# Pedestrian greens aerator

**Who needs it, and why**
- Golf courses and contractors need a self-propelled, pedestrian-controlled aerator that punches deep holes in greens, which a tractor would mark.
- They run the machine themselves and pay for its repairs. Their own workshop must manage with hand tools and parts that any dealer stocks.
- A premium product; about 150 a year.

**Work**
- Swath of at least 1.1 m, and holes at least 90 mm deep. Depth is set without tools.
- Hole spacing along the pass selectable from 45 to 65 mm.
- Clean holes, stretched by no more than 20 mm at the surface, with the turf held down.
- Takes the solid tines with 9.5 mm shanks that courses already stock.
- Two hours of aerating without refuelling or recharging.

**Travel**
- 5 km/h between greens, and up a 15° trailer ramp.
- Turns at the edge of a green without scrubbing it.
- The tine unit clears the ground by at least 150 mm in transport.

**Limits**
- In transport at most 3.3 m long, 1.65 m wide and 1.4 m high.
- At most 900 kg.

**Loads**
- A stone may strike any one group of tines upward with 5 kN.
- The operator may push sideways on the handle with 250 N.

**Safety and comfort**
- Letting go of the controls stops travel and tines. An emergency stop works without software.
- The machine stays put when it isn't told to travel.
- Hand-arm vibration below 2.5 m/s².

**Environment**
- Outdoors, in wet grass and top-dressing sand, hosed down after work.

# The design

## What the green asks for

Six groups of four tines at 52.5 mm give 24 × 52.5 = 1,260 mm of swath. I allow each group a mean of 2.1 kN over 105 mm of depth, or 220 J a stroke. Six strokes a turn then need 6 × 220 / 2π = 210 N m at the crank. At 467 rpm that is 10.3 kW. Spacing of 45 to 65 mm means 1.3 to 1.8 km/h, so travel must vary independently of the tines.

## Choices that shape the machine

| Question | Chosen | Rejected, and why |
|---|---|---|
| Energy | 17 kW petrol engine | Battery: 12 kW for two hours is 24 kWh, about 160 kg of cells. In place of the 45 kg engine they bring the machine to some 958 kg, before its motors |
| Making holes | Crank-driven arms | Spiked drum: at 500 mm diameter and 90 mm depth each tine sweeps an 88 mm slot |
| Crank drive | Belt, bevel gearbox, chain | Hydraulic motor: at 75% efficiency it makes 3.4 kW of heat, or 76 K at a 45 W/K cooler |
| Raising the head | Parallelogram | One 600 mm arm: 410 mm of lift tilts the head by 43° |
| Steering | Driven front wheel on a tiller | Two driven wheels and a castor: each driven wheel then needs a speed control of its own |

The steering stops at 60°. There the turning centre lies 1,222 / tan 60° = 706 mm from the middle, outside the inner rear tyre, whose edge is at 595 mm, so both rear wheels roll. At 66° it would come in to 544 mm, under that tyre, which would then scrub.

## Keeping the tines still in their holes

The throw is 75 mm and the stroke 150 mm. At the bottom the crank pin moves at 3.7 m/s. The tine tip is 168 mm below the arm's foot pin, and the eye 410 mm above it, so the tip sweeps rearward at 3.7 × 168 / 410 = 1.5 m/s. The machine advances at only 0.5 m/s, and the holes would tear.

Each foot is therefore guided by links on a biasing link that hangs on a rubber suspension unit. It swings forward while the tines are buried, and the rubber swings it back. Its natural swing must lie near the crank's 49 rad/s. Buffers stop it at ±11°. I estimate 2 to 14 mm of stretch, on assumed soil and rubber data. Slotted spring-steel plates hold the turf down.

The arms strike 60° apart, in an order that leaves neither a first-order shaking force nor a first-order rocking couple.

## Crankshaft and its beam

The shaft is built up from journals, pins and 20 mm webs, pressed on hexagons that set the timing. Five 6208 bearings carry it, and two 6206 sit in each arm. The slimmest place under a 5 kN blow is the 24 mm hexagon of an overhung end pin: 5,000 N × 27 mm / 1,365 mm³ = 99 MPa of bending. Notches, screw preload and fatigue are still to be worked out.

The bearing blocks hang from an 8 mm channel, milled in line after welding.

## Power to a head that rises

Belt 180/125, gearbox 2:1 and sprockets 50/19 give 7.6:1. The crank's 210 N m takes 28 of the engine's 45 N m. The chain's centres are 600 mm apart and parallel to the lift links, so its tension stays constant as the head rises.

The head weighs about 310 kg by estimate. Level links need 3.04 kN × 0.6 m = 1,825 N m, against 2,400 rated. At a 125 mm lever the 50 mm cylinder sees 14.6 kN, or 74 bar.

At work the lift valve presses the head onto its roller. By its own weight, 3.04 kN, the head would rise in firm ground, where two groups push back with 4.2 kN. With 40 bar on the 1,473 mm² of the cylinder's rod side, 5.9 kN × 125 / 600 adds 1.23 kN, which makes 4.27. The auxiliary pump's 7.2 L/min at 40 bar become 0.5 kW of heat, or 11 K at the cooler. Two screw jacks, turned by one hand crank, set the depth.

## Wheels, ramp and tiller

At 843 kg, a 15° ramp takes 492 N m at the wheels, and a start at 0.5 m/s² another 97. The steered wheel is almost unloaded there, so the rear pair must manage nearly alone: at the full 140 bar it gives 2 × 310 = 620 N m. At 65 rpm the rear pair takes 21 L/min; the pump gives 6 cm³ × 3,600 rpm = 21.6. The front motor follows in series.

That start also needs 17.8° of stability against tipping over backward. Without ballast I estimate 18.1° with the head fully raised, the roller wound down and little fuel, but only 15.4° with the links at 18° and the roller wound up. So a 50 mm steel plate is welded to each side of the frame, in the front of the side box; the two weigh 43 kg. In that worst pose they bring the moment ahead of the rear axle from 117 to 152 kg m, and the moment above the ground from 422 to 441: 152 / 441 = tan 19.0°.

A 250 N push at the far grip, 0.97 m from the steering axis, makes 242 N m. The beam sees 27 MPa at its outer lug bolt. The 20 mm stop pin takes 3.2 kN at 75 mm radius, and 74 MPa.

## Making 150 a year

| Pieces | Material | Process and what it asks |
|---|---|---|
| Frame, head frame | Mostly S235 | Laser and brake; welded; bearing seats cut afterwards |
| Ballast | S235 | Flame-cut from 50 mm plate; welded to the frame |
| Yoke, lower links | S355 | Laser, brake or bore; welded |
| Covers, side-box walls and lids | DC01, 2 mm | Laser and brake; flat facets, open seams |
| Arms, bearing blocks | Ductile iron | Sand cast; 1.5° draft, machining stock |
| Webs | C45 | Laser, faced, both hexagons broached from one jig |
| Journals, pins, tines | 42CrMo4 | Turned; hexagons milled; tines hardened |
| Hood, two equal tanks | HDPE | Rotationally moulded; wide holes and padded straps allow for shrinkage |
| Turf plates | Stainless spring steel 301 | Laser, two gentle bends |
| Controller case | PA12 | Sintered; no tool |

Bought are the engine, clutch, gearbox, pump, wheel motors, cylinder, jacks, tiller head, rubber units, bearings, belts and chain. Bearings, belts, chain and fasteners are catalogue sizes that a course can order itself.

## Leads, hoses and stopping

The tiller's cable runs inside the beam, through a conduit under the yoke and up the hollow spindle, so steering only twists it. The front motor's hoses hang in a loop. The pump draws through 19 mm of bore all the way.

The stop button opens two relays that feed every coil, and stops the engine. The sprung travel wings hold a separate contact for the crank's clutch; let go, it brakes the crank. The rear wheels' spring brakes release only while travel is asked for, or by a hand pump for towing.

## Assembly and repair

1. Weld frame, yoke and head frame; then machine the seats.
2. Fit lift, drive line, engine and pump, then steering and wheels.
3. Build the crankshaft outward from its sprocket, hang it in the head, and add links, tines, jacks and roller.
4. Pin the head on, close the chain, then fit tanks, electrics, covers and tiller.

One screw holds each tine. A plunger locks the raised head for work under it; its 16 mm pin's strength under 3.04 × 600 × cos 42.5° / 229 = 5.9 kN is still to be shown.

## Check against the brief

- **Swath:** met, 1,260 mm for 1,100.
- **Depth:** 105 mm by geometry, set with a hand crank. In firm ground the head presses with 4.27 kN against 4.2, which is hardly a margin; whether it holds the depth is to be tested, and if not, it needs more pressure, and weight at the rear axle to allow it.
- **Spacing:** 45 to 65 mm needs 1.3 to 1.8 km/h, which the drive can give; slip of the lightened rear wheels is to be tested.
- **Hole stretch, turf:** to be tested.
- **9.5 mm tines:** met, in 9.6 mm bores.
- **Two hours:** the tank holds about 19 L, which I estimate at three hours; to be tested.
- **5 km/h:** 5.6 km/h at 65 rpm; leakage in pump and motors takes some of that, so to be tested.
- **15° ramp:** at 843 kg, climbing takes 492 of 620 N m. The start leaves 620 − 589 = 31, less rolling resistance, which has to be worked out; if that takes more, the start must be gentler. Starting needs 17.8° of stability, and I estimate 19.0° in the worst pose of head and roller, with little fuel; both to be tested. Missed for a sudden stop while backing down: braking above 9.81 × cos 15° × (tan 19.0° − tan 15°) = 0.7 m/s² lifts the steered wheel, and the machine can tip over backward. The controller slows it at 0.5 m/s², but the spring brakes close at once. How they can close softly enough, and still hold the machine, has to be worked out.
- **Turning:** both rear wheels roll right up to the 60° stops, with the turning centre 706 − 595 = 111 mm outside the inner tyre; marks are to be tested.
- **Clearance:** 174 mm under the roller with the head level. Tilted 2° to the rear, the turf plates keep about 158 mm. The tyres' squash comes off both, and is to be tested; above 8 mm, the roller must be wound up for transport.
- **Transport size:** met, 3.0 × 1.47 × 1.27 m for 3.3 × 1.65 × 1.4, with the lane markers folded and the tiller down.
- **Mass:** 843 kg by estimate, with the ballast; that is 57 kg under the limit, so to be weighed.
- **5 kN blow:** only the end pin's bending is calculated; its fatigue and the top beam have to be worked out, and the rest of the path is to be tested.
- **250 N push:** beam and stop pin calculated; lugs and welds to be tested.
- **Stopping and holding:** provided for, except the sudden stop on a ramp; to be tested. At 15° each spring brake must hold 492 / 2 = 246 N m, a torque not yet specified.
- **Vibration, hosing down:** to be tested.
- **Repair with hand tools and stock parts:** met for tines, belts and chain; missed for the crankshaft, which is pressed together from pieces made for it.
- **Price, repair cost:** not costed.

**Trade-offs, and what they leave open**
- The biasing links are timed to the crank. Below 430 rpm they hit their buffers hard, so the controller keeps the head out of the turf.
- Pressing the head down lightens the rear wheels. With the tines 672 mm behind the rear axle, it takes 1.23 × (1,222 + 672) / 1,222 = 1.9 kN off them, of about 2.4 kN by estimate. Whether the 0.5 kN left lets them drive and brake on a slope must be worked out before release; if not, weight must be added low at the rear axle, where the 57 kg left under the limit give 0.56 kN, and starts on a ramp must be gentler. On the head it would cost stability on the ramp.
- An inner crank bearing means stripping the shaft from its end. That stays a miss unless you accept the exchange crankshaft proposed below.
- The steered wheel carries only about 19% of the mass, and less with the head hanging low.

**To the buyer**

The model that follows still lacks spring brakes that close softly. That holds up its release, since a sudden stop while backing down a ramp can tip the machine over. Would you accept a complete exchange crankshaft, ordered from us and fitted with hand tools and a hoist?

design.py (build123d, millimetres) builds the pieces and their assembly, and ends with product, the parts list, where each made piece names the folder of its shop programs. Its other words: bodies: what moves as one, the first standing still; joins: how the copies of a body hold; joints: a tree, each at 0 in the pose drawn; stops: copies that meet at the end of a range; loops: pins that close a linkage; couples: gears, screws, belts and cables; rolls: how it runs on the floor; cables: drawn only; order: each copy with the way it comes from, and how far; show: about six seconds of the product at work; along: threaded on before the wire is fixed; digs: goes into the ground; yearly: how many are made in a year; spec: the ratings, loads, sizes and flows of such a product; drives: what moves each axis. Part 1 of 6:

FILE: design.py
"""Self-propelled pedestrian greens aerator: three driven wheels, a tiller, and a six-arm tine head on a parallelogram lift.

x points to the rear, y to the machine's right, z up; the origin is on the floor under the rear axle. The head is raised.
Plates that stand lengthwise are drawn flat, with the machine's x and z as their own x and y.
"""

from functools import cache
from itertools import combinations
from math import acos, atan2, copysign, cos, degrees, hypot, radians, sin, sqrt, tan

from build123d import *


# ---------------------------------------------------------------- sizes
SKIN, SKIN_BEND = 2, 2  # covers: sheet and inner bend radius
PLATE, PLATE_BEND = 8, 10  # frames
CLEAR = {4: 4.5, 5: 5.5, 6: 6.6, 8: 9, 10: 11, 12: 13.5, 16: 16.5}  # clearance holes
KEYS = {20: (6, 2.8, 3.5), 25: (8, 3.3, 4), 25.4: (6.35, 3, 3.5), 28: (8, 3.3, 4), 32: (10, 3.3, 5), 40: (12, 3.3, 5)}  # DIN 6885: width, depth in the hub and in the shaft
PRESS, SHAFT_PRESS, SEAT_PRESS = 0.02, 0.012, 0.01  # interference of steering cups and needle bearings (N7, N6), and of ball bearings on their shafts (k5) and in their seats (M6); plain bushes have twice the first
CRUSH_D, CRUSH_WALL = 18, 2.5  # sleeves welded into hollow sections where bolts pass
POST_D, POST_LENGTH = 16, 25  # stand-offs under the covers
RIVET_NUTS = {6: (9, 12, 5), 8: (11, 15, 6)}  # for screws in thin walls: hole, length, and depth to the thread

# wheels
TYRE_R, TYRE_WIDTH, WHEELBASE, TRACK = 230, 240, 1222, 950
FRONT = -WHEELBASE
WHEEL_OFFSET, HUB_SEAT, HUB_FACE, HUB_END = 150, 126, 177, 183  # from the motor's back face
WHEEL_PCD, MOTOR_PCD, MOTOR_SHAFT = 101.6, 100, 32  # 4 x 4 inch wheel bolts
AXLE_END = TRACK / 2 - WHEEL_OFFSET

# frame
FRAME_HALF, FRAME_TOP, FRAME_FRONT, BELLY = 275, 680, -1180, 150
FRAME_IN = FRAME_HALF - PLATE
RAIL, RAIL_IN, RAIL_OUT, RAIL_END = 6, 215, 299, -370
AXLE_HALF, AXLE_TOP, AXLE_LIP, AXLE_WALL, AXLE_BEND, MOTOR_PLATE = 75, 305, 195, 8, 10, 12
DECK, DECK_TOP, DECK_END = 25, 543, -745  # thick, to keep weight on the steered wheel
LASHING_HOLES, LASHING_D = [(-900, 290), (-130, 195)], 36
BALLAST, BALLAST_EDGE = 50, [(-930, 590), (-930, 387), (-745, 202), (-745, 590)]  # keeps the steered wheel down on a ramp, at any height of the head, but not in a sudden stop while backing down
TUBE, TUBE_WALL = 60, 4  # all square tubes
LOW_TUBE, HIGH_TUBE_X = (-749, 200), -585

# steering and tiller
STEER, STOP_RADIUS, STOP_PIN = 60, 75, 20  # any further, and the inner rear tyre would scrub
HEADSTOCK_D, HEADSTOCK_SPIGOT, HEADSTOCK_NECK = 92, 86, 76
SPINDLE_TOP, SPINDLE_SPIGOT, SPINDLE_COLLAR, SPINDLE_FILLET, SPINDLE_TAPER = 696, 50, 55, 1, (610, 628)  # thickest at the lower bearing, where the wheel bends it most
STEER_BEARINGS, LOWER_BEARING, UPPER_BEARING = (550, 636), (45, 75, 20), (35, 62, 18)  # their undersides; bore, outside and width of a 32009 X and a 32007 X
SPINDLE_NUT, SPINDLE_THREAD, RELIEF, CONE_PLAY = 30, 18, 4, 0.02  # the cones slide on the spindle, so that the nut sets their play
YOKE, YOKE_TOP, YOKE_NOSE, YOKE_KNEE, YOKE_LEG = 12, 510, -198, 443, (-58, 77)
YOKE_BEND, YOKE_RIBS, YOKE_RIB_DEPTH, HOSE_GUARD = 20, 49, (18, 30), (55, 34, 4)  # ribs inside the leg and under the top
CONDUIT_D, CONDUIT_LENGTH = 18, 130  # keeps the tiller's cable off the tyre
TILLER_PIVOT, TILLER_ANGLE, TILLER_LIFT = (-1405, 532), 36.5, 42
BEAM_WIDTH, BEAM_DEPTH, BEAM_WALL, BEAM_OFFSET, BEAM_FROM, BEAM_TO = 50, 60, 3, 16, 55, 742
LUG, LUG_BOLTS, CHEEK, BUFFER_AT, BUFFER, PIVOT_PLATE, PIVOT_TAIL = 6, (100, 150), 12, 78, 15, 3, (39, 117)
LATCH_LUG, PLUNGER_AT, PLUNGER_PIN, PLUNGER_THREAD = 10, (-6, -68), 12, 20  # the upright latch, on the right
CHEEK_SCREWS = [(-58, -49), (-32, -49), (-45, -34)]
GRIP_ANGLE, GRIP_SCREWS = 14, [(722, 27), (700, 3), (660, 18)]
LIFT_ROCKER, CLUTCH_BUTTON, PITCH_BUTTON = (104, 84, 34, 44), (80, 112, 18, 44), (58, 70, 34, 22)  # along the head, across it, height and length
GUARD, GUARD_ROOT, GUARD_ANGLES, GUARD_RUNS, GUARD_SCREWS = 5, 686, (24, 5, 48), (100, 122), (608, 634)

# bodywork
WAIST, BODY_HALF, BODY_LEAN = 690, 302, 27.5
NOSE_X, NOSE_HALF, CHEEK_X, NOSE_TOP, SKIRT_BOTTOM = -1272, 95, -1216, 792, 572
PEAK, TAIL, TAIL_TOP = (-682, 982), (-135, 790), (-118, 198, 858)
COVER_SCREWS, COVER_SCREW_Z, GRILLE_SCREWS = (-1158, -730), 730, (-80, 80)
PEAK_RIVET, NOSE_RIVETS, EXHAUST_HALF, EXHAUST_Z = (-714, 936), 70, 26, (836, 940)
SKIRT_SCREWS = [(-1140, 630), (-1020, 520)]
BOX_REAR, BOX_CORNER, BOX_FRONT, BOX_OUT, BOX_NOSE, BOX_BOTTOM, BOX_FLOOR = -242, -698, -940, 544, 410, 130, 3
LID_IN, LID_TOP, LID_FALL, LID_TIP = 312, 711, 10, -1103
BOX_SCREWS, FLOOR_SCREWS = [(-218, 400), (-218, 490), (-964, 430), (-964, 600)], [(-640, 190), (-470, 190), (-300, 190)]
LID_PIVOT, LID_OPEN, LID_HOLE, LID_WASHER, LID_EAR, MAGNET_Z, MAGNET_D = (332, 694), 131.6, 6.3, 1.6, 3, 630, 20
BRIDGE_X, BRIDGE_HALF, BRIDGE_TOP, BRIDGE_SCREWS = (-560, -375), 205, 815, [(-540, 252), (-395, 252)]
TANK_AT, TANK_SIZE, TANK_WALL, TANK_NECK, TANK_DRAIN, TANK_PORT, TANK_GROOVE = (-475, 420), (340, 220, 300), 5, 115, 60, 58, 5
SUCTION_D, SUCTION_BORE, SUCTION_HOLE, SUCTION_ELBOW = 25, 19, 32, (28, 24)  # the oil's way to the charge pump; the elbow's reach and height
BATTERY_AT, BATTERY_SIZE, BATTERY_POST = (-457, -68, 480), (242, 175, 175), (86, 62)  # DIN LB2 case
STRAP_WIDTH, STRAP_FOOT, STRAP_PAD, PAD_SQUEEZE, PAD_LEG = 40, 20, 6, 2, 120
CASE_AT, CASE_SIZE, CASE_FLANGE, CASE_RIBS = (-448, 752), (116, 90, 30), (71, 57, 4), 9
CASE_SCREWS = [(x, y) for x in (-64, 64) for y in (-32, 32)] + [(0, -51.5), (0, 51.5)]
CASE_SEAL, SEAL_CORD, SEAL_GROOVE = (58.5, 45.5, 7), 2.5, (3.3, 1.9)  # half length, half width and corner of the O-ring; its groove's width and depth
BOARD_SIZE, BOARD_HOLES, BOARD_DEPTH, BOARD_THICKNESS = (100, 74), (45, 32), 20, 1.6
SOCKET_WINDOW, SOCKET_SCREWS, PLUG_BACK = (48, 24), 29, -42  # for one sealed 23-way connector
MARKER_AT, MARKER_ANGLE, MARKER_LENGTH, MARKER_ROD, MARKER_STOP, MARKER_Z = (-838, 390), 41, 440, 8, 26, 137
MARKER_PLAY, MARKER_WALL, MARKER_SCREW = 0.4, 55, (-10, 32)  # each side of the rod in its slot; the bracket's wall, and the screw in it

# lift: lower and top links are equally long and parallel; the sloping cover and the chain case follow them, and each slides at one end, so that the turnbuckles can tilt the head 2 degrees each way
LINK, LINK_ANGLE, LIFT = 600, 42.5, 43
TOP_PIN, LOW_PIN, COVER_PIN = (128, 1048), (110, 700), (172, 1068)
LINK_PLATE, LINK_KNEE, TORQUE_TUBE_AT, TORQUE_TUBE_D, TORQUE_TUBE_WALL = 20, (380, 110), (105, 30), 60.3, 8
PIN_D, PIN_LENGTH, PIN_HEAD, PIN_STUD, PIN_THREAD, PIN_RELIEF, LINK_BUSH_D = 25, 25, 32, 34, 24, 3, 28  # for GE25 eyes and ISO 3547 bushes
LINK_GAP, SHIM_PACK = 4, 3.5  # beside each eye; the pack is picked to suit the weldments
LEVER, LEVER_PLATE, CYLINDER_Y, CYLINDER_FOOT = 130, 10, -40, (-680, 200)
LOCK_AT, LOCK_THREAD = (229, -43), 24  # the lift lock, along and under the raised lower link
SLOPE_HALF, SLOPE_RISE, ROD_D, COLLAR, KNUCKLE_Y, KNUCKLE_SPAN, SPACER_WALL = 210, 18, 12, 12, 150, 26, 1.5
SLOPE_END, KNUCKLE_SLIDE, SLIDE_KNUCKLE, SLIDE_SCREWS = -2, 13, 12, (-44, -27)  # from the upper rod
PIVOT_D, PIVOT_WIDTH, BUSH_D = 20, 29, 25  # a clamped sleeve in each pivot; the tiller's runs in plain bushes
PIVOT_BOSS, NEEDLE_D, NEEDLE_WIDTH, THRUST_WASHER = 25, 26, 20, (36, 1.5)  # the guide links' run in sealed HK2020 needle bearings, between two washers

# drive line
ENGINE_Y, SHAFT_Z, ENGINE_FEET, ENGINE_FOOT = -32, 663, (-215, -35, 130), 148
ENGINE_SLIDE = (-15, 25)  # away from the propeller shaft to tension the clutch belt, and toward it to change the belt
TENSION_AT, TENSION_LUG, TENSION_GAP, TENSION_SCREW = (-790, 555), 12, 30, 70  # the screw that pushes the engine along its slots
PUMP_AT, PUMP_BOLTS, PUMP_SLIDE, PUMP_BELT_X, PUMP_PULLEY = (-130, 401), 53, 18, -725, 150
CLUTCH_POST = -90  # under the shaft, between the pump belt's runs
PROP_Y, PROP_ENDS, PROP_D, PROP_KEYS = 130, (-667, -153), 25, (-652, -174)
COUPLING_X, COUPLING_D, COUPLING_LENGTH, COUPLING_BORE = -127, 50, 132, 41  # a DIN 808 universal joint, and the depth of its bores
CLUTCH_BELT_X, CLUTCH_PULLEY, PROP_PULLEY = -654, 125, 180
BELT_WALL, BELT_WALLS, BELT_HUMP, BELT_GUARD_HALF = 3, (-742, -564), (-140, 105, 748), 246  # the belts run between two walls, under a screwed guard; the hump's sides and top
BELT_GUARD_SCREWS, ENGINE_NOTCH, LOOM_AT, LOOM_HOLE = [(-700, 232), (-600, 232)], (-70, 16, 560), (-222, 632), 26
GEARBOX_HALF, GEARBOX_BOLTS, GEARBOX_RATIO, STAND_SPLAY = 65, 38, 2, 14
SMALL_TEETH, CRANK_TEETH, STRUT_Y = 19, 50, 30
STRUT_WEB, STRUT_FACE, STRUT_END, STRUT_SLIDE = 5, 42, 12, 12  # the chain case's back plate, its inner face in y, and how far it slides on the gearbox each way
CHAIN_CASE, CHAIN_CASE_Y, CORNER_RELIEF = [(400, 66), (-38, 66), (-72, 32), (-72, -32), (-38, -66), (451, -130)], -36, 3
CASE_POSTS = [(95, -24), (425, -70), (190, 46)]
TENSIONER_AT, TENSIONER_ARM, TENSIONER_D = (300, 2), 120, 65
GEARBOX_NECK, FORK_BUSH_D, FORK_FLANGE, FORK_PLAY, FORK_PRESS = 70, 80, (110, 5), 0.5, 0.09
SHAFT_GUARD, SHAFT_GUARD_X, COUPLING_SCREWS = 80, (-554, -24), 47
GROOVE_PITCH, BELT_BACK = 12, 3
CHAIN_PITCH, CHAIN_ROLLER, CHAIN_BACK, TOOTH_TIP, TOOTH_WIDTH, SPROCKET_HALF = 15.875, 10.16, 7.5, 4.2, 8.7, 21  # 530 chain, ISO 606 teeth
PLUMMER_RING, FLANGE_RING, RING_SCREW = (-14, 20), (1, 35), 4.5  # UC205 inner rings, and their set screws from the end
VALVE_AT, FILTER_AT, MANIFOLD_AT, FILTER_INLET = (-600, 300), (-560, 420), (-450, 240), 76
MANIFOLD_PORTS = [(up, out) for up in (-22, 10) for out in (52, 86)]
BRAKE_COIL, HAND_PUMP, BRAKE_PORTS, MOTOR_EXTRAS = (-22, 62), (22, 62), [(-14, -6), (14, -6)], 20  # on the manifold's top and end, and on the rear motors' backs
COOLER_AT, COOLER_SIZE, COOLER_SCREWS, COOLER_PORTS, COOLER_HOSE = (-1123, -30), (24, 240, 215), [(-14, -90), (-14, 90)], (45, 110), (-1040, 205)

# head
HEAD_HALF, HOOD_HALF, HOOD_WALL, HOOD_FRONT, HOOD_REAR, HOOD_EDGE = 648, 675, 5, 178, 687, 14
RIM_Z, RIM_SLOPE, NOTCH_HALF, NOTCH_DEPTH = 991, 26, 332, 98
RIB_PITCH, RIB_TOP, RIB_FOOT, HOOD_WASTE = 438, 140, 165, 24
HOOD_SCREWS, BOLT_SLEEVE, HOOD_HOLE, HOOD_LEDGE = (420, 780), 12, 20, 18  # wide holes and ledges let the moulding shrink and grow
KEEPER_Y, KEEPER_TONGUE, HOOD_SLOT = 527, (60, 12), (-18, 13.2, 6, 50, 44)  # the slot: its cutter's axis and underside from the rim, width, diameter and travel
PANEL_SCREWS, PANEL_BOLT, APRON_SCREWS, APRON_SCREW_Z = [(255, 820), (265, 650), (500, 640)], (440, 942), (-520, 0, 520), 805
STRIPE_RIVETS = [(275, 878), (468, 758), (660, 636)]
CRANK, THROW, ARM_PITCH = (485, 958), 75, 210
PHASES = (270, 150, 30, 90, 330, 210)  # the arms strike 60 degrees apart, in an order that leaves neither a shaking force nor a rocking couple
ARM_YS = [ARM_PITCH * (k - 2.5) for k in range(6)]
EYE_HALF, WEB, WEB_GAP, JOURNAL_D, JOURNAL_HEX, CRANK_PIN_D, CRANK_PIN_HEX = 22, 20, 27, 40, 32, 30, 24
END_THREAD, HEX_PRESS, CRANK_KEY, PROP_KEY = 28, 0.04, 40, 22
JOURNAL_WASHER, PIN_WASHER = (13, 46, 7), (13, 35, 5)  # bore, diameter, thickness: they bear 50 kN across the hexagons
JOURNAL_HALF = ARM_PITCH / 2 - WEB_GAP - WEB
WEB_PLATE = 25  # the webs are faced on both sides, since they set the crankshaft's length
BLOCK_HEIGHT, BLOCK_HALF, BLOCK_BOLTS, BLOCK_BOSS = 137, 13, 33, (100, 17)  # the boss holds the circlip
BLOCK_SEAT, BLOCK_SEAT_HALF, DOWEL_D, DOWEL_DEPTH, DOWEL_HOLE, DOWEL_SLOT = 1.5, 16, 8, 16, 18, (8.05, 14)  # milled in line after welding
BLOCK_YS = (-2 * ARM_PITCH, -ARM_PITCH, -STRUT_Y, ARM_PITCH, 2 * ARM_PITCH)
SENSOR_Y, SENSOR_REACH = ARM_PITCH / 2 + WEB_GAP + WEB / 2, 37.5
REAR_BEAM, REAR_BEAM_SIZE, STUB_TUBE = (635, 825), (40, 120), (285, 760)
MAST_HEAD = 50  # above the top beam's lips
TIE_ENDS, TIE_EYE, TIE_WAIST = [(215, 715), (565, 785)], 44, 20  # two ties brace the rear beam to the masts
FOOT_PIN, PAD_FACE, HOLDER_BOTTOM, HOLDER_SIZE = (-38, -410), 14, -443, (30, 40, 196)  # from the arm's eye
SHANK_FRONT, SHANK_BACK = -38, 2  # the shank stands ahead of the eye, clear of the biasing link's tail
GUIDE_PIVOT, GUIDE_LINK, GUIDE_ARCH, GUIDE_WIDTH = (650, 555), 205, 61, 36  # the pivot is level with the foot pin at mid-stroke, so that the stroke doesn't shake the biasing link
SPRING_AT, SPRING_SIDE, SPRING_LENGTH, SPRING_CORE, SPRING_BOLTS = (605, 712), 60, 120, (38, 130), 25 / sqrt(2)  # rubber suspension unit 38 x 120
RING_WALL, RING_SCREWS, LINK_TAIL = 13, (-15, 15), 96  # the biasing link round it
BIAS, YIELD_BUFFER = 11, 81  # degrees from the spring's middle to each buffer; the yield buffer from the spring's axis
FLANK_LEAN, REST_LEVER, STRIKE_D, STRIKE = 25, 95, 66, 6  # the link's flank runs through the spring's axis, carries the strike plate, and leans so at the rear stop
REST_D, REST_HEIGHT, REST_STUD = 60, 40, 12  # the rest buffer, which is the rear stop
STOP_BAR, LUG_CRADLE = (30, 20), (110, 80)  # the bar's width at the lugs and its thickness; how far the lugs reach up the beam's front and back
FORK_LEAN, SPRING_SHIM, SHIM_SWING = 15, 2, 55  # the forks' slots lean forward, and the forks stand wider than the core by a shim each side
APRON_KNEE, APRON_EDGE, APRON_SLOTS = (723, 628), 575, (20, 60)  # the slots' width, and their depth below the upper bend
TINE_D, TINE_LENGTH, TINE_GRIP, TINE_PITCH = 9.5, 165, 30, 52.5  # 3/8 inch shank
TINE_YS = [TINE_PITCH * (k - 1.5) for k in range(4)]

# depth control
JACK, JACK_Y, DEPTH, JACK_LEAD, DEPTH_HEX, JACK_BOLTS = (225, 1044), 580, 237, 4, 14, (540, 620)
HANDLE, HANDLE_ARM, HANDLE_ANGLE, HANDLE_Y, HUB_HEX, SLEEVE_WALL = 150, 8, -56, 690, DEPTH_HEX + 0.15, 2
ROLLER, ROLLER_D, ROLLER_WALL, ROLLER_HALF, ROLLER_AXLE, ROLLER_BEAM, ROLLER_BEAM_AT = (316, 238), 127, 4, 605, 25, (50, 30, 3), (348, 322)
CARRIER_HALF, CARRIER_TOP, FOOT, FOOT_BOLTS, FLANGE_BOLTS, CARRIER_SCREW = 628, 343, 16, (265, 295), 49.5, (266, 284)
FINGER_BAR, FINGER_HALF, FINGER_TILT, FINGER_SCREWS, FINGER_END = (399, 196), 20, 30, (-52.5, 52.5), 690
TURF_PLATE, TURF_GAP, TURF_SLOTS, CARRIER_BOTTOM = 3, 2.5, (433, 620), 190  # the plates run in the grass, so far above the roller's underside

# small fittings
KEY_AT, GROMMET_AT, GROMMET_HOLE = (-540, 752), (-228, 470), 20
HOSE_AT, SUCTION_AT, SUCTION_GROMMET = (-820, 635), (-706, 434), 36  # where the tanks' hoses pass the frame's sides
CLIP_HOLE, CLIP_HEIGHT, RAIL_CLIPS, FRAME_CLIPS, BRIDGE_CLIPS = 6.5, 19, [(-980, 228), (-770, 228)], [(-610, 590), (-634, 530)], [(-1, -548, 786), (1, -548, 735)]
LOOM_SCREWS, COVER_GRIP_SCREWS = [(505, 32), (488, 18), (400, 0)], [(545, y) for y in (-34, 0, 34)]

# ---------------------------------------------------------------- features
CUT = Mode.SUBTRACT
X, Y, Z = Vector(1, 0, 0), Vector(0, 1, 0), Vector(0, 0, 1)
SIDES = (-1, 1)  # left, right


def polar(length, angle, start=(0, 0)):
    return (start[0] + length * cos(radians(angle)), start[1] + length * sin(radians(angle)))


def ring_of(count, radius, first=0):
    return [polar(radius, first + 360 * k / count) for k in range(count)]


def grid(us, vs):
    return [(u, v) for u in us for v in vs]


def mirrored(points):
    """An outline that is symmetric about its first axis, from one half of it."""
    return [*points, *[(p[0], -p[1], *p[2:]) for p in points[::-1] if p[1]]]


def side_plane(y):
    """A sketch plane in x and z at that y; it extrudes toward -y."""
    return Plane.XZ.offset(-y)


def rounded(points, radius=0):
    """A closed wire through corners (u, v), or (u, v, radius of that corner)."""
    corners, runs = [Vector(p[0], p[1]) for p in points], []
    for k, at in enumerate(corners):
        r = points[k][2] if len(points[k]) > 2 else radius
        a, b = (corners[k - 1] - at).normalized(), (corners[(k + 1) % len(corners)] - at).normalized()
        half = radians(a.get_angle(b)) / 2
        runs.append([at + a * (r / tan(half)), at + (a + b).normalized() * (r / sin(half) - r), at + b * (r / tan(half))] if r else [at])
    edges = []
    for run, after in zip(runs, runs[1:] + runs[:1]):
        if len(run) == 3:
            edges.append(Edge.make_three_point_arc(*run))
        if (after[0] - run[-1]).length > 1e-6:
            edges.append(Edge.make_line(run[-1], after[0]))
    return Wire(edges)


def outline(points, plane=Plane.XY, radius=0):
    """A sketch of that outline on the plane, facing the way the plane does."""
    turning = sum(a[0] * b[1] - a[1] * b[0] for a, b in zip(points, [*points[1:], points[0]]))
    return plane * Face(rounded(points if turning > 0 else points[::-1], radius))


def oblong(u0, u1, v0, v1):
    return [(u0, v0), (u1, v0), (u1, v1), (u0, v1)]


def hexagon(flats):
    return ring_of(6, flats / sqrt(3))


def inset(points, by):
    """The outline moved inward, with its corners' radii."""
    hand = 1 if sum(a[0] * b[1] - a[1] * b[0] for a, b in zip(points, [*points[1:], points[0]])) > 0 else -1
    moved = []
    for before, at, after in zip([points[-1], *points], points, [*points[1:], points[0]]):
        a, b = (Vector(*at[:2]) - Vector(*before[:2])).normalized(), (Vector(*after[:2]) - Vector(*at[:2])).normalized()
        to = Vector(*at[:2]) + Z.cross(a + b) * (hand * by / (1 + a.dot(b)))
        moved.append((to.X, to.Y, *[r and r - by * hand * copysign(1, a.cross(b).Z) for r in at[2:]]))
    return moved


def block(x0, x1, y0, y1, z0, z1, radius=0, mode=Mode.ADD):
    extrude(outline(oblong(x0, x1, y0, y1), Plane.XY.offset(z0), radius), z1 - z0, mode=mode)


def rod(start, end, d, mode=Mode.ADD):
    way = Vector(end) - Vector(start)
    add(Solid.make_cylinder(d / 2, way.length, Plane(start, z_dir=way)), mode=mode)


def drill(d, places, plane=Plane.XY, span=(-1, 30)):
    """Holes at places on the plane, over a span along its normal."""
    add([Solid.make_cylinder(d / 2, span[1] - span[0], Plane(plane.from_local_coords((u, v, span[0])), x_dir=plane.x_dir, z_dir=plane.z_dir)) for u, v in places], mode=CUT)


def window(points, plane=Plane.XY, span=(-1, 30), radius=0):
    extrude(outline(points, plane.offset(span[0]), radius), span[1] - span[0], mode=CUT)


def slot(at, length, width, angle, depth):
    with BuildSketch(mode=Mode.PRIVATE) as opening:
        with Locations(at):
            SlotOverall(length, width, rotation=angle)
    extrude(opening.sketch, depth, mode=CUT)


def turn(profile, at=Location(), mode=Mode.ADD):
    """Revolves corners (radius, z) about z."""
    add(at * Solid.revolve(outline(profile, Plane.XZ), 360, Axis.Z), mode=mode)


def sleeve(bore, outside, z0, z1, edge=0.5):
    """The profile of a ring with broken edges."""
    a, b = bore / 2, outside / 2
    return [(a + edge, z0), (b - edge, z0), (b, z0 + edge), (b, z1 - edge), (b - edge, z1), (a + edge, z1), (a, z1 - edge), (a, z0 + edge)] if edge else oblong(a, b, z0, z1)


def drill_point(d, z, depth):
    """The profile of a blind hole in the end face at z, up to the axis; depth is signed."""
    return [(d / 2, z), (d / 2, z + depth), (0, z + depth + copysign(0.3 * d, depth))]


def box_tube(width, height, wall, length):
    """Hollow section along z, about the origin."""
    extrude(outline(oblong(-width / 2, width / 2, -height / 2, height / 2), Plane.XY.offset(-length / 2), 2 * wall), length)
    window(oblong(wall - width / 2, width / 2 - wall, wall - height / 2, height / 2 - wall), span=(-length, length), radius=wall)


def pipe(points, d, radius):
    """A round rod through points, bent at that radius."""
    with BuildLine() as path:
        FilletPolyline(*points, radius=radius)
    return Solid.sweep(Face(Wire.make_circle(d / 2, Plane(points[0], z_dir=Vector(points[1]) - Vector(points[0])))), path.wire())


def facet_plane(corners):
    """The plane of a facet, with its origin at the first corner and x toward the second."""
    p = [Vector(c) for c in corners]
    return Plane(p[0], x_dir=p[1] - p[0], z_dir=sum(((a - p[0]).cross(b - p[0]) for a, b in zip(p[1:], p[2:])), Vector()))


def folded(t, radius, outward, *facets):
    """Sheet bent from facets, given by the corners of one face of it; outward points away from the metal on the first.
    Each further facet starts with the two ends of its bend. Where two facets only meet, a seam stays open."""
    corners = [[Vector(c) for c in f] for f in facets]
    faces = [Face(Wire.make_polygon(c)) for c in corners]
    normals, bends = [facet_plane(corners[0]).z_dir], []
    normals[0] *= copysign(1, normals[0].dot(Vector(outward)))

    def inward(k, a, b):
        across = facet_plane(corners[k]).z_dir.cross(b - a).normalized()
        return across if Face(Wire.make_polygon(corners[k])).is_inside((a + b) / 2 + across * 0.1, 1e-3) else -across

    def trim(k, a, b, width):
        way, into, whole = (b - a).normalized(), inward(k, a, b), Face(Wire.make_polygon(corners[k]))
        relief = [whole.is_inside(end + way * s * (t + width) + into * (width / 2), 1e-3) for end, s in ((a, -1), (b, 1))]
        a, b = a - way * (t if relief[0] else 3 * width + t), b + way * (t if relief[1] else 3 * width + t)
        faces[k] = max((faces[k] - Face(Wire.make_polygon([a - into * 0.01, b - into * 0.01, b + into * width, a + into * width]))).faces(), key=lambda f: f.area)

    for child in range(1, len(corners)):
        a, b = corners[child][:2]
        parent = next(k for k in range(child) if Wire.make_polygon(corners[k]).distance_to((a + b) / 2) < 1e-3)
        out, on = -inward(parent, a, b), inward(child, a, b)
        angle, axis = out.get_angle(on), out.cross(on).normalized()
        normals.append(normals[parent].rotate(Axis((0, 0, 0), axis), angle))
        reach = radius + t * (on.dot(normals[parent]) < 0)
        back = reach * tan(radians(angle) / 2)
        trim(parent, a, b, back), trim(child, a, b, back)
        bends.append((parent, child, a, b, out, on, back, reach, angle, axis))
    for i, j in combinations(range(len(corners)), 2):
        shared = [p for p in corners[i] if any((p - q).length < 1e-3 for q in corners[j])]
        if len(shared) == 2 and not any(bend[:2] == (i, j) for bend in bends):
            gap = t * tan(radians(normals[i].get_angle(normals[j])) / 2) + 0.3
            trim(i, *shared, gap), trim(j, *shared, gap)
    solids = [Solid.extrude(face, normal * -t) for face, normal in zip(faces, normals)]
    for parent, child, a, b, out, on, back, reach, angle, axis in bends:
        way = (b - a).normalized()
        spans = [[(v.center() - a).dot(way) for v in faces[k].vertices() if abs((v.center() - a).dot(u) - back) < 1e-3] for k, u in ((parent, -out), (child, on))]
        p, q = (a - out * back + way * s for s in (max(map(min, spans)), min(map(max, spans))))
        section = Face(Wire.make_polygon([p, q, q - normals[parent] * t, p - normals[parent] * t]))
        solids.append(Solid.revolve(section, angle, Axis(p + axis.cross(out) * reach, axis)))
    return solids[0].fuse(*solids[1:], tol=1e-4).clean()


def strip(t, radius, outward, points, v0, v1, plane=Plane.XY):
    """Sheet with parallel bends: the corners of its section on the plane, from v0 to v1 along the plane's normal."""
    at = lambda p, v: plane.from_local_coords((*p, v))
    return folded(t, radius, outward, *[[at(a, v0), at(a, v1), at(b, v1), at(b, v0)] for a, b in zip(points, points[1:])])


def band(wheels, section):
    """A belt or chain about z round wheels (u, v, pitch radius), anticlockwise; a negative radius presses on its back. Its section is (outward, z)."""
    runs = []
    for (u0, v0, r0), (u1, v1, r1) in zip(wheels, wheels[1:] + wheels[:1]):
        out = degrees(atan2(v1 - v0, u1 - u0) - acos((r0 - r1) / hypot(u1 - u0, v1 - v0)))
        runs.append((Vector(*polar(r0, out, (u0, v0))), Vector(*polar(r1, out, (u1, v1)))))
    edges = []
    for (a, b), (c, _) in zip(runs, runs[1:] + runs[:1]):
        edges += [Edge.make_line(a, b), Edge.make_tangent_arc(b, (b - a).normalized(), c)]
    a, b = runs[0]
    return Solid.sweep(outline(section, Plane(a, x_dir=(b - a).cross(Z), z_dir=a - b)), Wire(edges))


def pitch_radius(teeth):
    return CHAIN_PITCH / 2 / sin(radians(180 / teeth))


def groove_places(grooves):
    return [GROOVE_PITCH * (k - (grooves - 1) / 2) for k in range(grooves)]


def pulley_profile(pitch_d, grooves, bore):
    """An SPZ pulley to ISO 4183, about its middle."""
    r, half = pitch_d / 2, GROOVE_PITCH * (grooves - 1) / 2 + 8
    vees = [(r + dr, z + w) for z in groove_places(grooves) for dr, w in ((1.9, -4.82), (-9, -1.69), (-9, 1.69), (1.9, 4.82))]
    dish = [(r - 18, half), (r - 20, 5), (bore / 2 + 18, 5), (bore / 2 + 16, half)] if pitch_d > 150 else []
    return [(bore / 2, -half), *[(a, -z) for a, z in dish[::-1]], (r + 1.9, -half), *vees, (r + 1.9, half), *dish, (bore / 2, half)]


# ---------------------------------------------------------------- places that follow from the sizes
def on_frame(pin):
    """The frame's end of the link that meets the head at pin."""
    return polar(-LINK, LINK_ANGLE, pin)


def turned_by(point, angle, start=(0, 0)):
    return polar(point[1], angle + 90, polar(point[0], angle, start))


def bearing_to(start, end):
    return degrees(atan2(end[1] - start[1], end[0] - start[0]))


def on_tiller(u, v, raised=0):
    """x and z from the tiller's pivot, of a place u along the beam and v above it."""
    return turned_by((u, -v), 180 - TILLER_ANGLE - raised)


def on_body(x, z, side):
    """A place on the silver cover's leaning side."""
    return Vector(x, side * (BODY_HALF - (z - WAIST) * tan(radians(BODY_LEAN))), z)


def body_normal(side):
    return Vector(0, side * cos(radians(BODY_LEAN)), sin(radians(BODY_LEAN)))


def nose_corners(side):
    """The silver cover's corner facet: outer top, outer bottom, inner bottom, inner top."""
    top, bottom, middle = on_body(CHEEK_X + 40, NOSE_TOP, side), on_body(CHEEK_X, WAIST, side), Vector(NOSE_X, side * NOSE_HALF, WAIST)
    return [top, bottom, middle, top + (middle - bottom) * 0.85]


def cover_rivets(side):  # the lining that they hold is left out
    """On the silver cover's flank, on its corner facet, and on the nose plate."""
    corner, (low, high) = nose_corners(side), nose_corners(side)[2:]
    middle = (low + high) / 2
    return [Plane(on_body(*PEAK_RIVET, side), z_dir=body_normal(side)), Plane((corner[0] + low) / 2, z_dir=facet_plane(corner).z_dir * side),
            Plane((middle.X, side * NOSE_RIVETS, middle.Z), z_dir=(high - low).cross(Y))]


def lid_z(y):
    return LID_TOP - (y - LID_IN) * tan(radians(LID_FALL))


def box_slant(side):
    """The side box's slanting wall: x runs forward and inward along it from the corner, and y or -y up."""
    way = Vector(BOX_FRONT - BOX_CORNER, side * (BOX_NOSE - BOX_OUT))
    return Plane((BOX_CORNER, side * BOX_OUT, 0), x_dir=way, z_dir=way.cross(Z) * side)


def rim_z(x):
    return RIM_Z - (x - HOOD_FRONT) * tan(radians(RIM_SLOPE))


def arm_pose(phase):
    """The crank pin, the arm's foot pin and the arm's tilt at that crank angle."""
    eye, reach = polar(THROW, phase, CRANK), hypot(*FOOT_PIN)
    span = hypot(GUIDE_PIVOT[0] - eye[0], GUIDE_PIVOT[1] - eye[1])
    way = bearing_to(eye, GUIDE_PIVOT) - degrees(acos((reach**2 + span**2 - GUIDE_LINK**2) / (2 * reach * span)))
    return eye, polar(reach, way, eye), way - bearing_to((0, 0), FOOT_PIN)


COUNTER = on_frame(CRANK)
FORK_FACE = STRUT_FACE + STRUT_WEB + FORK_PLAY
HIGH_TUBE_Z = COUNTER[1] - 36.5 - TUBE / 2  # under a UCP205 plummer block
(BEAM_FRONT, BEAM_BACK), (BEAM_BOTTOM, BEAM_TOP) = [[middle + s * size / 2 for s in SIDES] for middle, size in zip(REAR_BEAM, REAR_BEAM_SIZE)]
BEAM_CORNER = 2 * TUBE_WALL
LINK_HOLDS = [((x + LINK_KNEE[0]) / 2, LINK_KNEE[1] / 2) for x in (0, LINK)]
LEVER_TIP = polar(LEVER, LIFT / 2 - 90 - LINK_ANGLE)
ROD_EYE = turned_by(LEVER_TIP, LINK_ANGLE, on_frame(LOW_PIN))
LOCK = turned_by(LOCK_AT, LINK_ANGLE + bearing_to((0, 0), LINK_KNEE), on_frame(LOW_PIN))
RAM_OUT = hypot(ROD_EYE[0] - CYLINDER_FOOT[0], ROD_EYE[1] - CYLINDER_FOOT[1])
FORK_HALF, FLANK_TURN = SPRING_CORE[1] / 2 + SPRING_SHIM, FLANK_LEAN - BIAS
REST_SEAT = STRIKE + REST_HEIGHT
ARMS = [arm_pose(phase) for phase in PHASES]
RIM = Plane((HOOD_FRONT, 0, RIM_Z)).rotated((0, RIM_SLOPE, 0))
ROOF = Plane((PEAK[0], 0, PEAK[1])).rotated((0, -bearing_to(PEAK, TAIL_TOP[::2]), 0))
GRIP = Plane((BEAM_TO, BEAM_OFFSET, 0)).rotated((0, 0, GRIP_ANGLE - TILLER_ANGLE))
CATCH_AT, CATCH_SPAN = (238, 575), 28
CATCH_SCREWS = [(CATCH_AT[0] + s * CATCH_SPAN / 2, CATCH_AT[1]) for s in SIDES]
LID_REAR = BOX_REAR + LID_WASHER + SKIN
KNUCKLE_SCREWS = grid([*[s * KNUCKLE_SPAN / 2 for s in SIDES], *[LINK + u for u in SLIDE_SCREWS]], (-KNUCKLE_Y, KNUCKLE_Y))
LINK_OUT, TOP_LINK_Y = FRAME_IN - LINK_GAP, FRAME_HALF + LINK_GAP + LINK_PLATE / 2


# ---------------------------------------------------------------- standard parts
HEX_HEADS = {5: (8, 3.5), 6: (10, 4), 8: (13, 5.3), 10: (16, 6.4), 12: (18, 7.5), 16: (24, 10)}  # across flats, height
CAP_HEADS = {5: (8.5, 4), 6: (10, 5), 8: (13, 6), 10: (16, 8), 12: (18, 10)}  # diameter, key
BUTTON_HEADS = {5: (9.5, 2.75, 3), 6: (10.5, 3.3, 4), 8: (14, 4.4, 5)}  # diameter, height, key
WASHERS = {6: (6.4, 12, 1.6), 10: (10.5, 20, 2), 12: (13, 24, 2.5), 16: (17, 30, 3)}  # bore, diameter, thickness
NUT_HEIGHTS = {5: (4.7, 6.2), 6: (5.2, 7), 8: (6.8, 9.2), 10: (8.4, 11.4), 12: (10.8, 14.4), 16: (14.8, 19.6)}


@cache
def make_fastener(name):
    standard, size, *_ = name.split()
    d, length = [*map(float, size.lstrip("M").split("x")), 0][:2]
    with BuildPart() as p:
        if standard == "ISO7040":
            flats, (body, total) = HEX_HEADS[d][0], NUT_HEIGHTS[d]
            extrude(outline(hexagon(flats)), body)
            turn([(0, body), (0.47 * flats, body), (0.4 * flats, total), (0, total)])
            drill(d, [(0, 0)])
        elif standard == "ISO4035":
            extrude(outline(hexagon(HEX_HEADS[d][0])), d / 2)
            drill(d, [(0, 0)])
        elif standard in ("ISO7089", "NYLON"):
            turn(sleeve(*WASHERS[d][:2], 0, WASHERS[d][2], 0))
        elif standard == "ISO2338":
            turn([(0, 0), *sleeve(0, d, 0, length, 0.8)[1:5], (0, length)])
        elif standard == "RIVET":
            rod((0, 0, -length), (0, 0, 0), d)
        else:
            turn([(0, -length), (d / 2 - 0.6, -length), (d / 2, 0.6 - length), (d / 2, 0), (0, 0)])
        if standard == "ISO4017":
            extrude(outline(hexagon(HEX_HEADS[d][0])), HEX_HEADS[d][1])
        elif standard == "ISO4762":
            r = CAP_HEADS[d][0] / 2
            turn([(0, 0), (r, 0), (r, 0.9 * d), (r - 0.1 * d, d), (0, d)])
            window(hexagon(CAP_HEADS[d][1]), span=(0.45 * d, d))
        elif standard == "ISO7380":
            head, height, key = BUTTON_HEADS[d]
            turn([(0, 0), (head / 2, 0), (head / 2, 0.15 * height), (0.45 * head, 0.45 * height), (0.36 * head, 0.78 * height), (0.6 * key, height), (0, height)])
            window(hexagon(key), span=(0.3 * height, height))
        elif standard == "ISO4026":
            window(hexagon(d / 2), span=(-4, 0))
        elif standard == "RIVET":
            for z, way in ((0, 1), (-length, -1)):
                turn([(0, z), (3.5, z), (2.9, z + way * 1.2), (1.6, z + way * 2.1), (0, z + way * 2.4)])
        elif standard == "TAPPING":
            turn([(0, 0), (2.75, 0), (2.75, 1.4), (1.8, 2.4), (0, 2.4)])
    return p.part


@cache
def make_steering_cup(bore, outside, width):
    """Of a taper roller bearing, standing on its back."""
    race, r = (bore + outside) / 4 - 0.2, outside / 2
    with BuildPart() as p:
        turn([(race, 0), (r - 0.5, 0), (r, 0.5), (r, width - 0.5), (r - 0.5, width), (race + 5, width)])
    return p.part


@cache
def make_steering_cone(bore, outside, width):
    """With its rollers, narrow end down."""
    race, r = (bore + outside) / 4 - 0.25, bore / 2
    with BuildPart() as p:
        turn([(r + 0.5, 0), (race, 0), (race + 5, width), (r + SPINDLE_FILLET, width), (r, width - SPINDLE_FILLET), (r, 0.5)])
    return p.part


@cache
def make_ring(bore, outside, z0, z1, edge=0):
    """Washers, bushes, seals, springs and the rings of bearings."""
    with BuildPart() as p:
        turn(sleeve(bore, outside, z0, z1, edge))
    return p.part


@cache
def make_rivet_nut(d, wall):  # as set, with its bulge behind the wall; its small sunk head is left out
    hole, length, plain = RIVET_NUTS[d]
    r = hole / 2
    with BuildPart() as p:
        turn([(d / 2, -length), (r, -length), (r, -wall - 2.5), (r + 1.4, -wall - 2), (r + 1.4, -wall), (r, -wall), (r, 0), (d / 2 + 0.2, 0), (d / 2 + 0.2, -plain), (d / 2, -plain)])
    return p.part


@cache
def make_cable_clip():
    """A tie on a fir-tree foot, standing on z = 0; the cable runs along x."""
    with BuildPart() as p:
        turn([(0, -PLATE), (CLIP_HOLE / 2, -PLATE), (CLIP_HOLE / 2, 0), (6, 0), (6, 1.5), (2.5, 3), (2.5, CLIP_HEIGHT - 5), (0, CLIP_HEIGHT - 5)])
        rod((-2, 0, CLIP_HEIGHT), (2, 0, CLIP_HEIGHT), 13)
        drill(9, [(0, CLIP_HEIGHT)], Plane.YZ, (-3, 3))
    return p.part


@cache
def make_retaining_ring(bore, groove, thickness):
    with BuildPart() as p:
        turn(sleeve(bore, groove, 0, thickness, 0))
        block(0, groove, -5, 5, 0, thickness, mode=CUT)
    return p.part


@cache
def make_key(d, length):
    """DIN 6885 A, in its place on a shaft along z."""
    width, height, sunk = KEYS[d]
    with BuildPart() as p:
        with BuildSketch(Plane.YZ.offset(d / 2 - sunk)):
            SlotOverall(length, width, rotation=90)
        extrude(amount=sunk + height - 0.3)
    return p.part


def keyway(d, z0, z1):
    block(0, d / 2 + KEYS[d][1], -KEYS[d][0] / 2, KEYS[d][0] / 2, z0, z1, mode=CUT)


def keyed_end(d, z0, z1, thread=0):
    """A shaft's end with its key, and a tapped hole."""
    rod((0, 0, z0), (0, 0, z1), d)
    block(0, d / 2 + KEYS[d][1] - 0.3, -KEYS[d][0] / 2, KEYS[d][0] / 2, z0 + 2, z1 - 2)
    if thread:
        drill(thread, [(0, 0)], span=(z1 - 2.5 * thread, z1))


def tapped(d, places, plane, depth):
    """The threads of a bought unit that run down from the plane."""
    return [{"male": False, "d": d, "pitch": PITCH[d], "from": tuple(plane.from_local_coords((u, v, 0))), "to": tuple(plane.from_local_coords((u, v, -depth)))} for u, v in places]


PITCH = {5: 0.8, 6: 1, 8: 1.25, 10: 1.5, 12: 1.75, 16: 2, 19: 1, 20: 1.5, 24: 2, 30: 1.5}


@cache
def make_pulley(pitch_d, grooves, bore):
    with BuildPart() as p:
        turn(pulley_profile(pitch_d, grooves, bore))
        keyway(bore, -30, 30)
    return p.part


@cache
def make_belt(wheels, grooves):
    """A banded SPZ wedge belt."""
    ribs = [(r, z + w) for z in groove_places(grooves) for r, w in ((BELT_BACK - 1, -4.85), (-6, -2.55), (-6, 2.55), (BELT_BACK - 1, 4.85))]
    with BuildPart() as p:
        add(band(wheels, [*ribs, (BELT_BACK, ribs[-1][1]), (BELT_BACK, ribs[0][1])]))
    return p.part


@cache
def make_sprocket(teeth, hub, nose, bore):
    r, seat, flank = pitch_radius(teeth), CHAIN_ROLLER / 2 + 0.1, radians(22)
    root, mouth = r - seat / sin(flank), r + TOOTH_TIP + 1
    gap = outline(mirrored([(root, 0, seat), (mouth, (mouth - root) * tan(flank))]), Plane.XY.offset(-TOOTH_WIDTH))
    with BuildPart() as p:
        turn(sleeve(bore, 2 * (r + TOOTH_TIP), -TOOTH_WIDTH / 2, TOOTH_WIDTH / 2, 0))
        turn(sleeve(bore, hub, -14, 14, 0))
        turn(sleeve(bore, nose, -SPROCKET_HALF, SPROCKET_HALF, 0))
        extrude([Rot(0, 0, 360 * k / teeth) * gap for k in range(teeth)], 2 * TOOTH_WIDTH, mode=CUT)
        keyway(bore, -SPROCKET_HALF, SPROCKET_HALF)
    return p.part


def make_crank_chain():  # its links and rollers are drawn as one band that straddles the teeth
    with BuildPart() as p:
        add(band(CRANK_CHAIN, mirrored([(CHAIN_ROLLER / 2, 4.8), (CHAIN_BACK, 4.8), (CHAIN_BACK, 11), (-CHAIN_BACK, 11), (-CHAIN_BACK, 4.8), (TOOTH_TIP, 4.8)])))
    return p.part


@cache
def make_rubber_spring():
    """The square tube of a rubber suspension unit, about z."""
    half = SPRING_SIDE / 2
    with BuildPart() as p:
        block(-half, half, -half, half, -SPRING_LENGTH / 2, SPRING_LENGTH / 2, 6)
        for side in SIDES:
            window(oblong(3 - half, half - 3, 3 - half, half - 3), Plane.XY.offset(side * SPRING_LENGTH / 2), (-2, 2), 3)
        drill(50.1, [(0, 0)], span=(-SPRING_LENGTH, SPRING_LENGTH))
    return p.part


@cache
def make_spring_core():  # the square core and its four rubber cords are drawn as one round body
    (core, length), inner = SPRING_CORE, SPRING_LENGTH / 2 - 1.9
    with BuildPart() as p:
        rod((0, 0, -inner), (0, 0, inner), 50)
        for side in SIDES:
            extrude(outline(ring_of(4, core / sqrt(2)), Plane.XY.offset(side * inner), 2), side * (length / 2 - inner))
        drill(10.2, ring_of(4, SPRING_BOLTS), span=(-length, length))
    return p.part


@cache
def make_tensioner():
    """A rubber torsion element with its arm; the origin is in the middle of the roller, and the base lies toward -z."""
    with BuildPart() as p:
        rod((-TENSIONER_ARM, 0, -STRUT_FACE), (-TENSIONER_ARM, 0, -22), 56)
        extrude(outline(mirrored([(-TENSIONER_ARM - 24, 24, 22), (14, 14, 13)]), Plane.XY.offset(-22)), 7)
        turn([(0, -15), (9, -15), (9, -6), (16, -6), (16, 6), (9, 6), (9, 12), (0, 12)])
        drill(10, [(-TENSIONER_ARM, 0)], span=(-STRUT_FACE, 18 - STRUT_FACE))
    return p.part


@cache
def make_tensioner_roller():
    """Its ridge runs on the chain's rollers, between the side plates."""
    r = TENSIONER_D / 2
    with BuildPart() as p:
        turn(mirrored([(16.05, 6.05), (12, 6.05), (12, 11), (r - 3, 11), (r - 3, TOOTH_WIDTH / 2), (r, TOOTH_WIDTH / 2)]))
    return p.part


@cache
def make_flange_unit():
    """UCFL205, standing on z = 0."""
    with BuildPart() as p:
        extrude(outline([(-84, 0, 15), (0, -38, 34), (84, 0, 15), (0, 38, 34)]), 13)
        rod((0, 0, 0), (0, 0, 27), 66)
        drill(34.1, [(0, 0)])
        drill(16, [(s * FLANGE_BOLTS, 0) for s in SIDES])
    return p.part


@cache
def make_plummer_block():
    """UCP205 about z, with its foot toward -x."""
    with BuildPart() as p:
        block(-36.5, -21.5, -70, 70, -19, 19)
        rod((0, 0, -12), (0, 0, 12), 70)
        drill(34.1, [(0, 0)], span=(-20, 20))
        drill(13, [(s * 52.5, 0) for s in SIDES], Plane.YZ, (-40, -20))
    return p.part


@cache
def make_stud_part(profile):
    """A small turned unit: buffer, plunger, handle, sensor, switch, cap or fitting."""
    with BuildPart() as p:
        turn(list(profile))
    return p.part

BUFFER_SHAPE = ((0, -8), (4, -8), (4, 0), (20, 0), (18, BUFFER), (0, BUFFER))
REST_SHAPE = ((0, -REST_STUD), (5, -REST_STUD), (5, 0), (REST_D / 2, 0), (REST_D / 2, REST_HEIGHT), (0, REST_HEIGHT))
PLUNGER_SHAPE = ((0, -LATCH_LUG), (PLUNGER_THREAD / 2, -LATCH_LUG), (PLUNGER_THREAD / 2, 0), (15, 0), (15, 8), (11, 8), (11, 28), (6, 28), (6, 38), (16, 46), (16, 56), (12, 60), (0, 60))  # with its pin pulled back
GRIP_SHAPE = ((0, -HANDLE_ARM), (4, -HANDLE_ARM), (4, 0), (8, 0), (8, 8), (11, 20), (11, 78), (8, 84), (5, 84), (5, 86), (3, 87), (0, 87))
LOCK_SHAPE = ((0, -PLATE), (LOCK_THREAD / 2, -PLATE), (LOCK_THREAD / 2, 0), (17, 0), (17, 10), (12, 10), (12, 36), (7, 36), (7, 44), (16, 52), (16, 64), (12, 68), (0, 68))  # with its 16 mm pin pulled back
SENSOR_SHAPE = ((0, -SENSOR_REACH), (6, -SENSOR_REACH), (6, 0), (9, 0), (9, 5), (6, 5), (6, 14), (0, 14))
KEY_SWITCH_SHAPE = ((0, -34), (9.5, -34), (9.5, 0), (13, 0), (13, 4), (8, 6), (8, 10), (0, 10))
FILLER_SHAPE = ((0, -4), (24, -4), (25, -3), (25, 0), (32, 0), (32, 6), (27, 6), (27, 16), (34, 16), (34, 32), (30, 36), (0, 36))
DIP_SHAPE = ((0, -280), (5, -280), (5, -4), (9, -4), (10, -3), (10, 0), (16, 0), (16, 8), (6, 8), (6, 30), (0, 30))
GAUGE_SHAPE = (*DIP_SHAPE[:3], (SUCTION_HOLE / 2 - 1, -4), (SUCTION_HOLE / 2, -3), (SUCTION_HOLE / 2, 0), (21, 0), (21, 10), (17, 14), (0, 14))


@cache
def make_grommet(bore, hole, wall):
    """On a wall from z = 0 up; without a bore it is a blanking plug."""
    a, r = bore / 2, hole / 2
    with BuildPart() as p:
        turn([(a, -2.5), (r, -2.5), (r + 1.5, 0), (r, 0), (r, wall), (r + 3, wall), (r + 1, wall + 2.5), (a, wall + 2.5)])
    return p.part


def make_suction_pipe():
    """Its elbow looks along -x."""
    (reach, up), r, depth = SUCTION_ELBOW, SUCTION_HOLE / 2, DIP_SHAPE[0][1]
    way = [(0, 0, depth), (0, 0, up), (-reach, 0, up)]
    with BuildPart() as p:
        add(pipe(way, SUCTION_D, 15))
        turn([(0, -4), (r - 1, -4), (r, -3), (r, 0), (21, 0), (21, 8), (0, 8)])
        add(pipe(way, SUCTION_BORE, 15), mode=CUT)
    return p.part


@cache
def make_insert_ring(z0, z1):
    """The inner ring of a UC205 bearing, with its set screw along x."""
    with BuildPart() as p:
        turn(sleeve(25, 34, z0, z1, 0))
        drill(6, [(0, z1 - RING_SCREW)], Plane.YZ, (0, 20))
    return p.part


def make_collar():
    """DIN 705, with its set screw along x."""
    with BuildPart() as p:
        turn(sleeve(ROD_D, 22, -COLLAR / 2, COLLAR / 2, 0))
        drill(6, [(0, 0)], Plane.YZ, (0, 12))
    return p.part


@cache
def make_switch_nut():
    with BuildPart() as p:
        extrude(outline(hexagon(24)), 4)
        drill(19, [(0, 0)])
    return p.part


@cache
def make_lock_nut():
    with BuildPart() as p:
        turn([(SPINDLE_NUT / 2, 0), (22.5, 0), (22.5, 8), (19, 8), (18, 11), (SPINDLE_NUT / 2, 11)])
        with PolarLocations(22.5, 4):
            Box(4, 5, 20, mode=CUT)
    return p.part


# ---------------------------------------------------------------- wheels and hydraulics
@cache
def make_tyre():
    r, w = TYRE_R, TYRE_WIDTH / 2
    half = [(102, w - 28), (102, w - 20), (118, w - 20), (122, w - 10, 8), (165, w + 3, 70), (r - 11, w - 10, 42), (r, 45, 300)]
    with BuildPart() as p:
        turn(mirrored(half))
        turn(mirrored([(100, w - 32), (165, w - 8, 40), (r - 24, w - 20, 30), (r - 12, 0, 400)]), mode=CUT)
    return p.part


@cache
def make_rim():
    w, disc = TYRE_WIDTH / 2 - 20, HUB_FACE - WHEEL_OFFSET
    half = [(92, 45), (102, 58), (102, w), (116, w), (118, w + 4), (117, w + 8), (113, w + 4), (99, w + 3), (99, 60), (89, 46)]
    with BuildPart() as p:
        turn([*half, *[(r, -z) for r, z in half[::-1]]])
        turn(sleeve(62.2, 180, disc, disc + 4, 0))
        drill(13, ring_of(4, WHEEL_PCD / 2, 45), span=(0, 50))
    return p.part


@cache
def make_wheel_motor(elbows):
    """Orbital motor, bolted by its back face at z = 0; its ports come out through that face."""
    with BuildPart() as p:
        turn([(0, 0), (62, 0), (62, 60), (58, 62), (58, 92), (48, 104), (41, 106), (41, HUB_SEAT - 4), (20.05, HUB_SEAT - 4), (20.05, 80), (25, 80), (25, 70), (0, 70)])
        drill(12, ring_of(4, MOTOR_PCD / 2, 45), span=(0, 26))
        for side in SIDES:
            rod((side * 15, 0, 0), (side * 15, 0, -34 if elbows else -22), 18)
            if elbows:
                rod((side * 15, 0, -22), (side * 15, -19, -22), 16)
            else:
                rod((0, side * MOTOR_EXTRAS, 0), (0, side * MOTOR_EXTRAS, -22), 12)  # speed sensor, and the brake's port
    return p.part


@cache
def make_motor_shaft():
    with BuildPart() as p:
        turn([(0, 70.1), (24.9, 70.1), (24.9, 79.9), (20, 79.9), (20, HUB_SEAT), (0, HUB_SEAT)])
        keyed_end(MOTOR_SHAFT, HUB_SEAT, HUB_END - 2, 12)
    return p.part


@cache
def make_pump():
    """SAE A flange at z = 0, body below it; the ports look along x."""
    with BuildPart() as p:
        extrude(outline([(-86, 0, 13), (0, -54, 48), (86, 0, 13), (0, 54, 48)]), -16)
        rod((0, 0, 0), (0, 0, 6), 82.5)
        rod((0, 0, -16), (0, 0, -220), 70)  # neck, and at the far end the charge and auxiliary pumps
        block(-58, 58, -60, 55, -150, -48, 12)
        block(-35, 35, 55, 85, -120, -50, 5)  # proportional control
        rod((58, *CASE_DRAIN), (76, *CASE_DRAIN), 16)
        for y, z in grid((-30, 20), (-125, -70)):
            rod((58, y, z), (76, y, z), 20)
        rod((58, 20, -125), (76, 20, -125), SUCTION_D)
        turn([(0, -30), (16, -30), (16, -20), (12.55, -20), (12.55, 7), (0, 7)], mode=CUT)
        drill(11.1, [(s * PUMP_BOLTS, 0) for s in SIDES], span=(-16, 0))
    return p.part


PUMP_SEAT, CASE_DRAIN = PUMP_BELT_X - 8 - (DECK_END - PLATE), (-5, -97.5)


@cache
def make_pump_shaft():
    with BuildPart() as p:
        turn([(0, -29.9), (15.9, -29.9), (15.9, -20.1), (12.5, -20.1), (12.5, PUMP_SEAT), (0, PUMP_SEAT)])
        keyed_end(20, PUMP_SEAT, PUMP_SEAT + 15, 8)
    return p.part
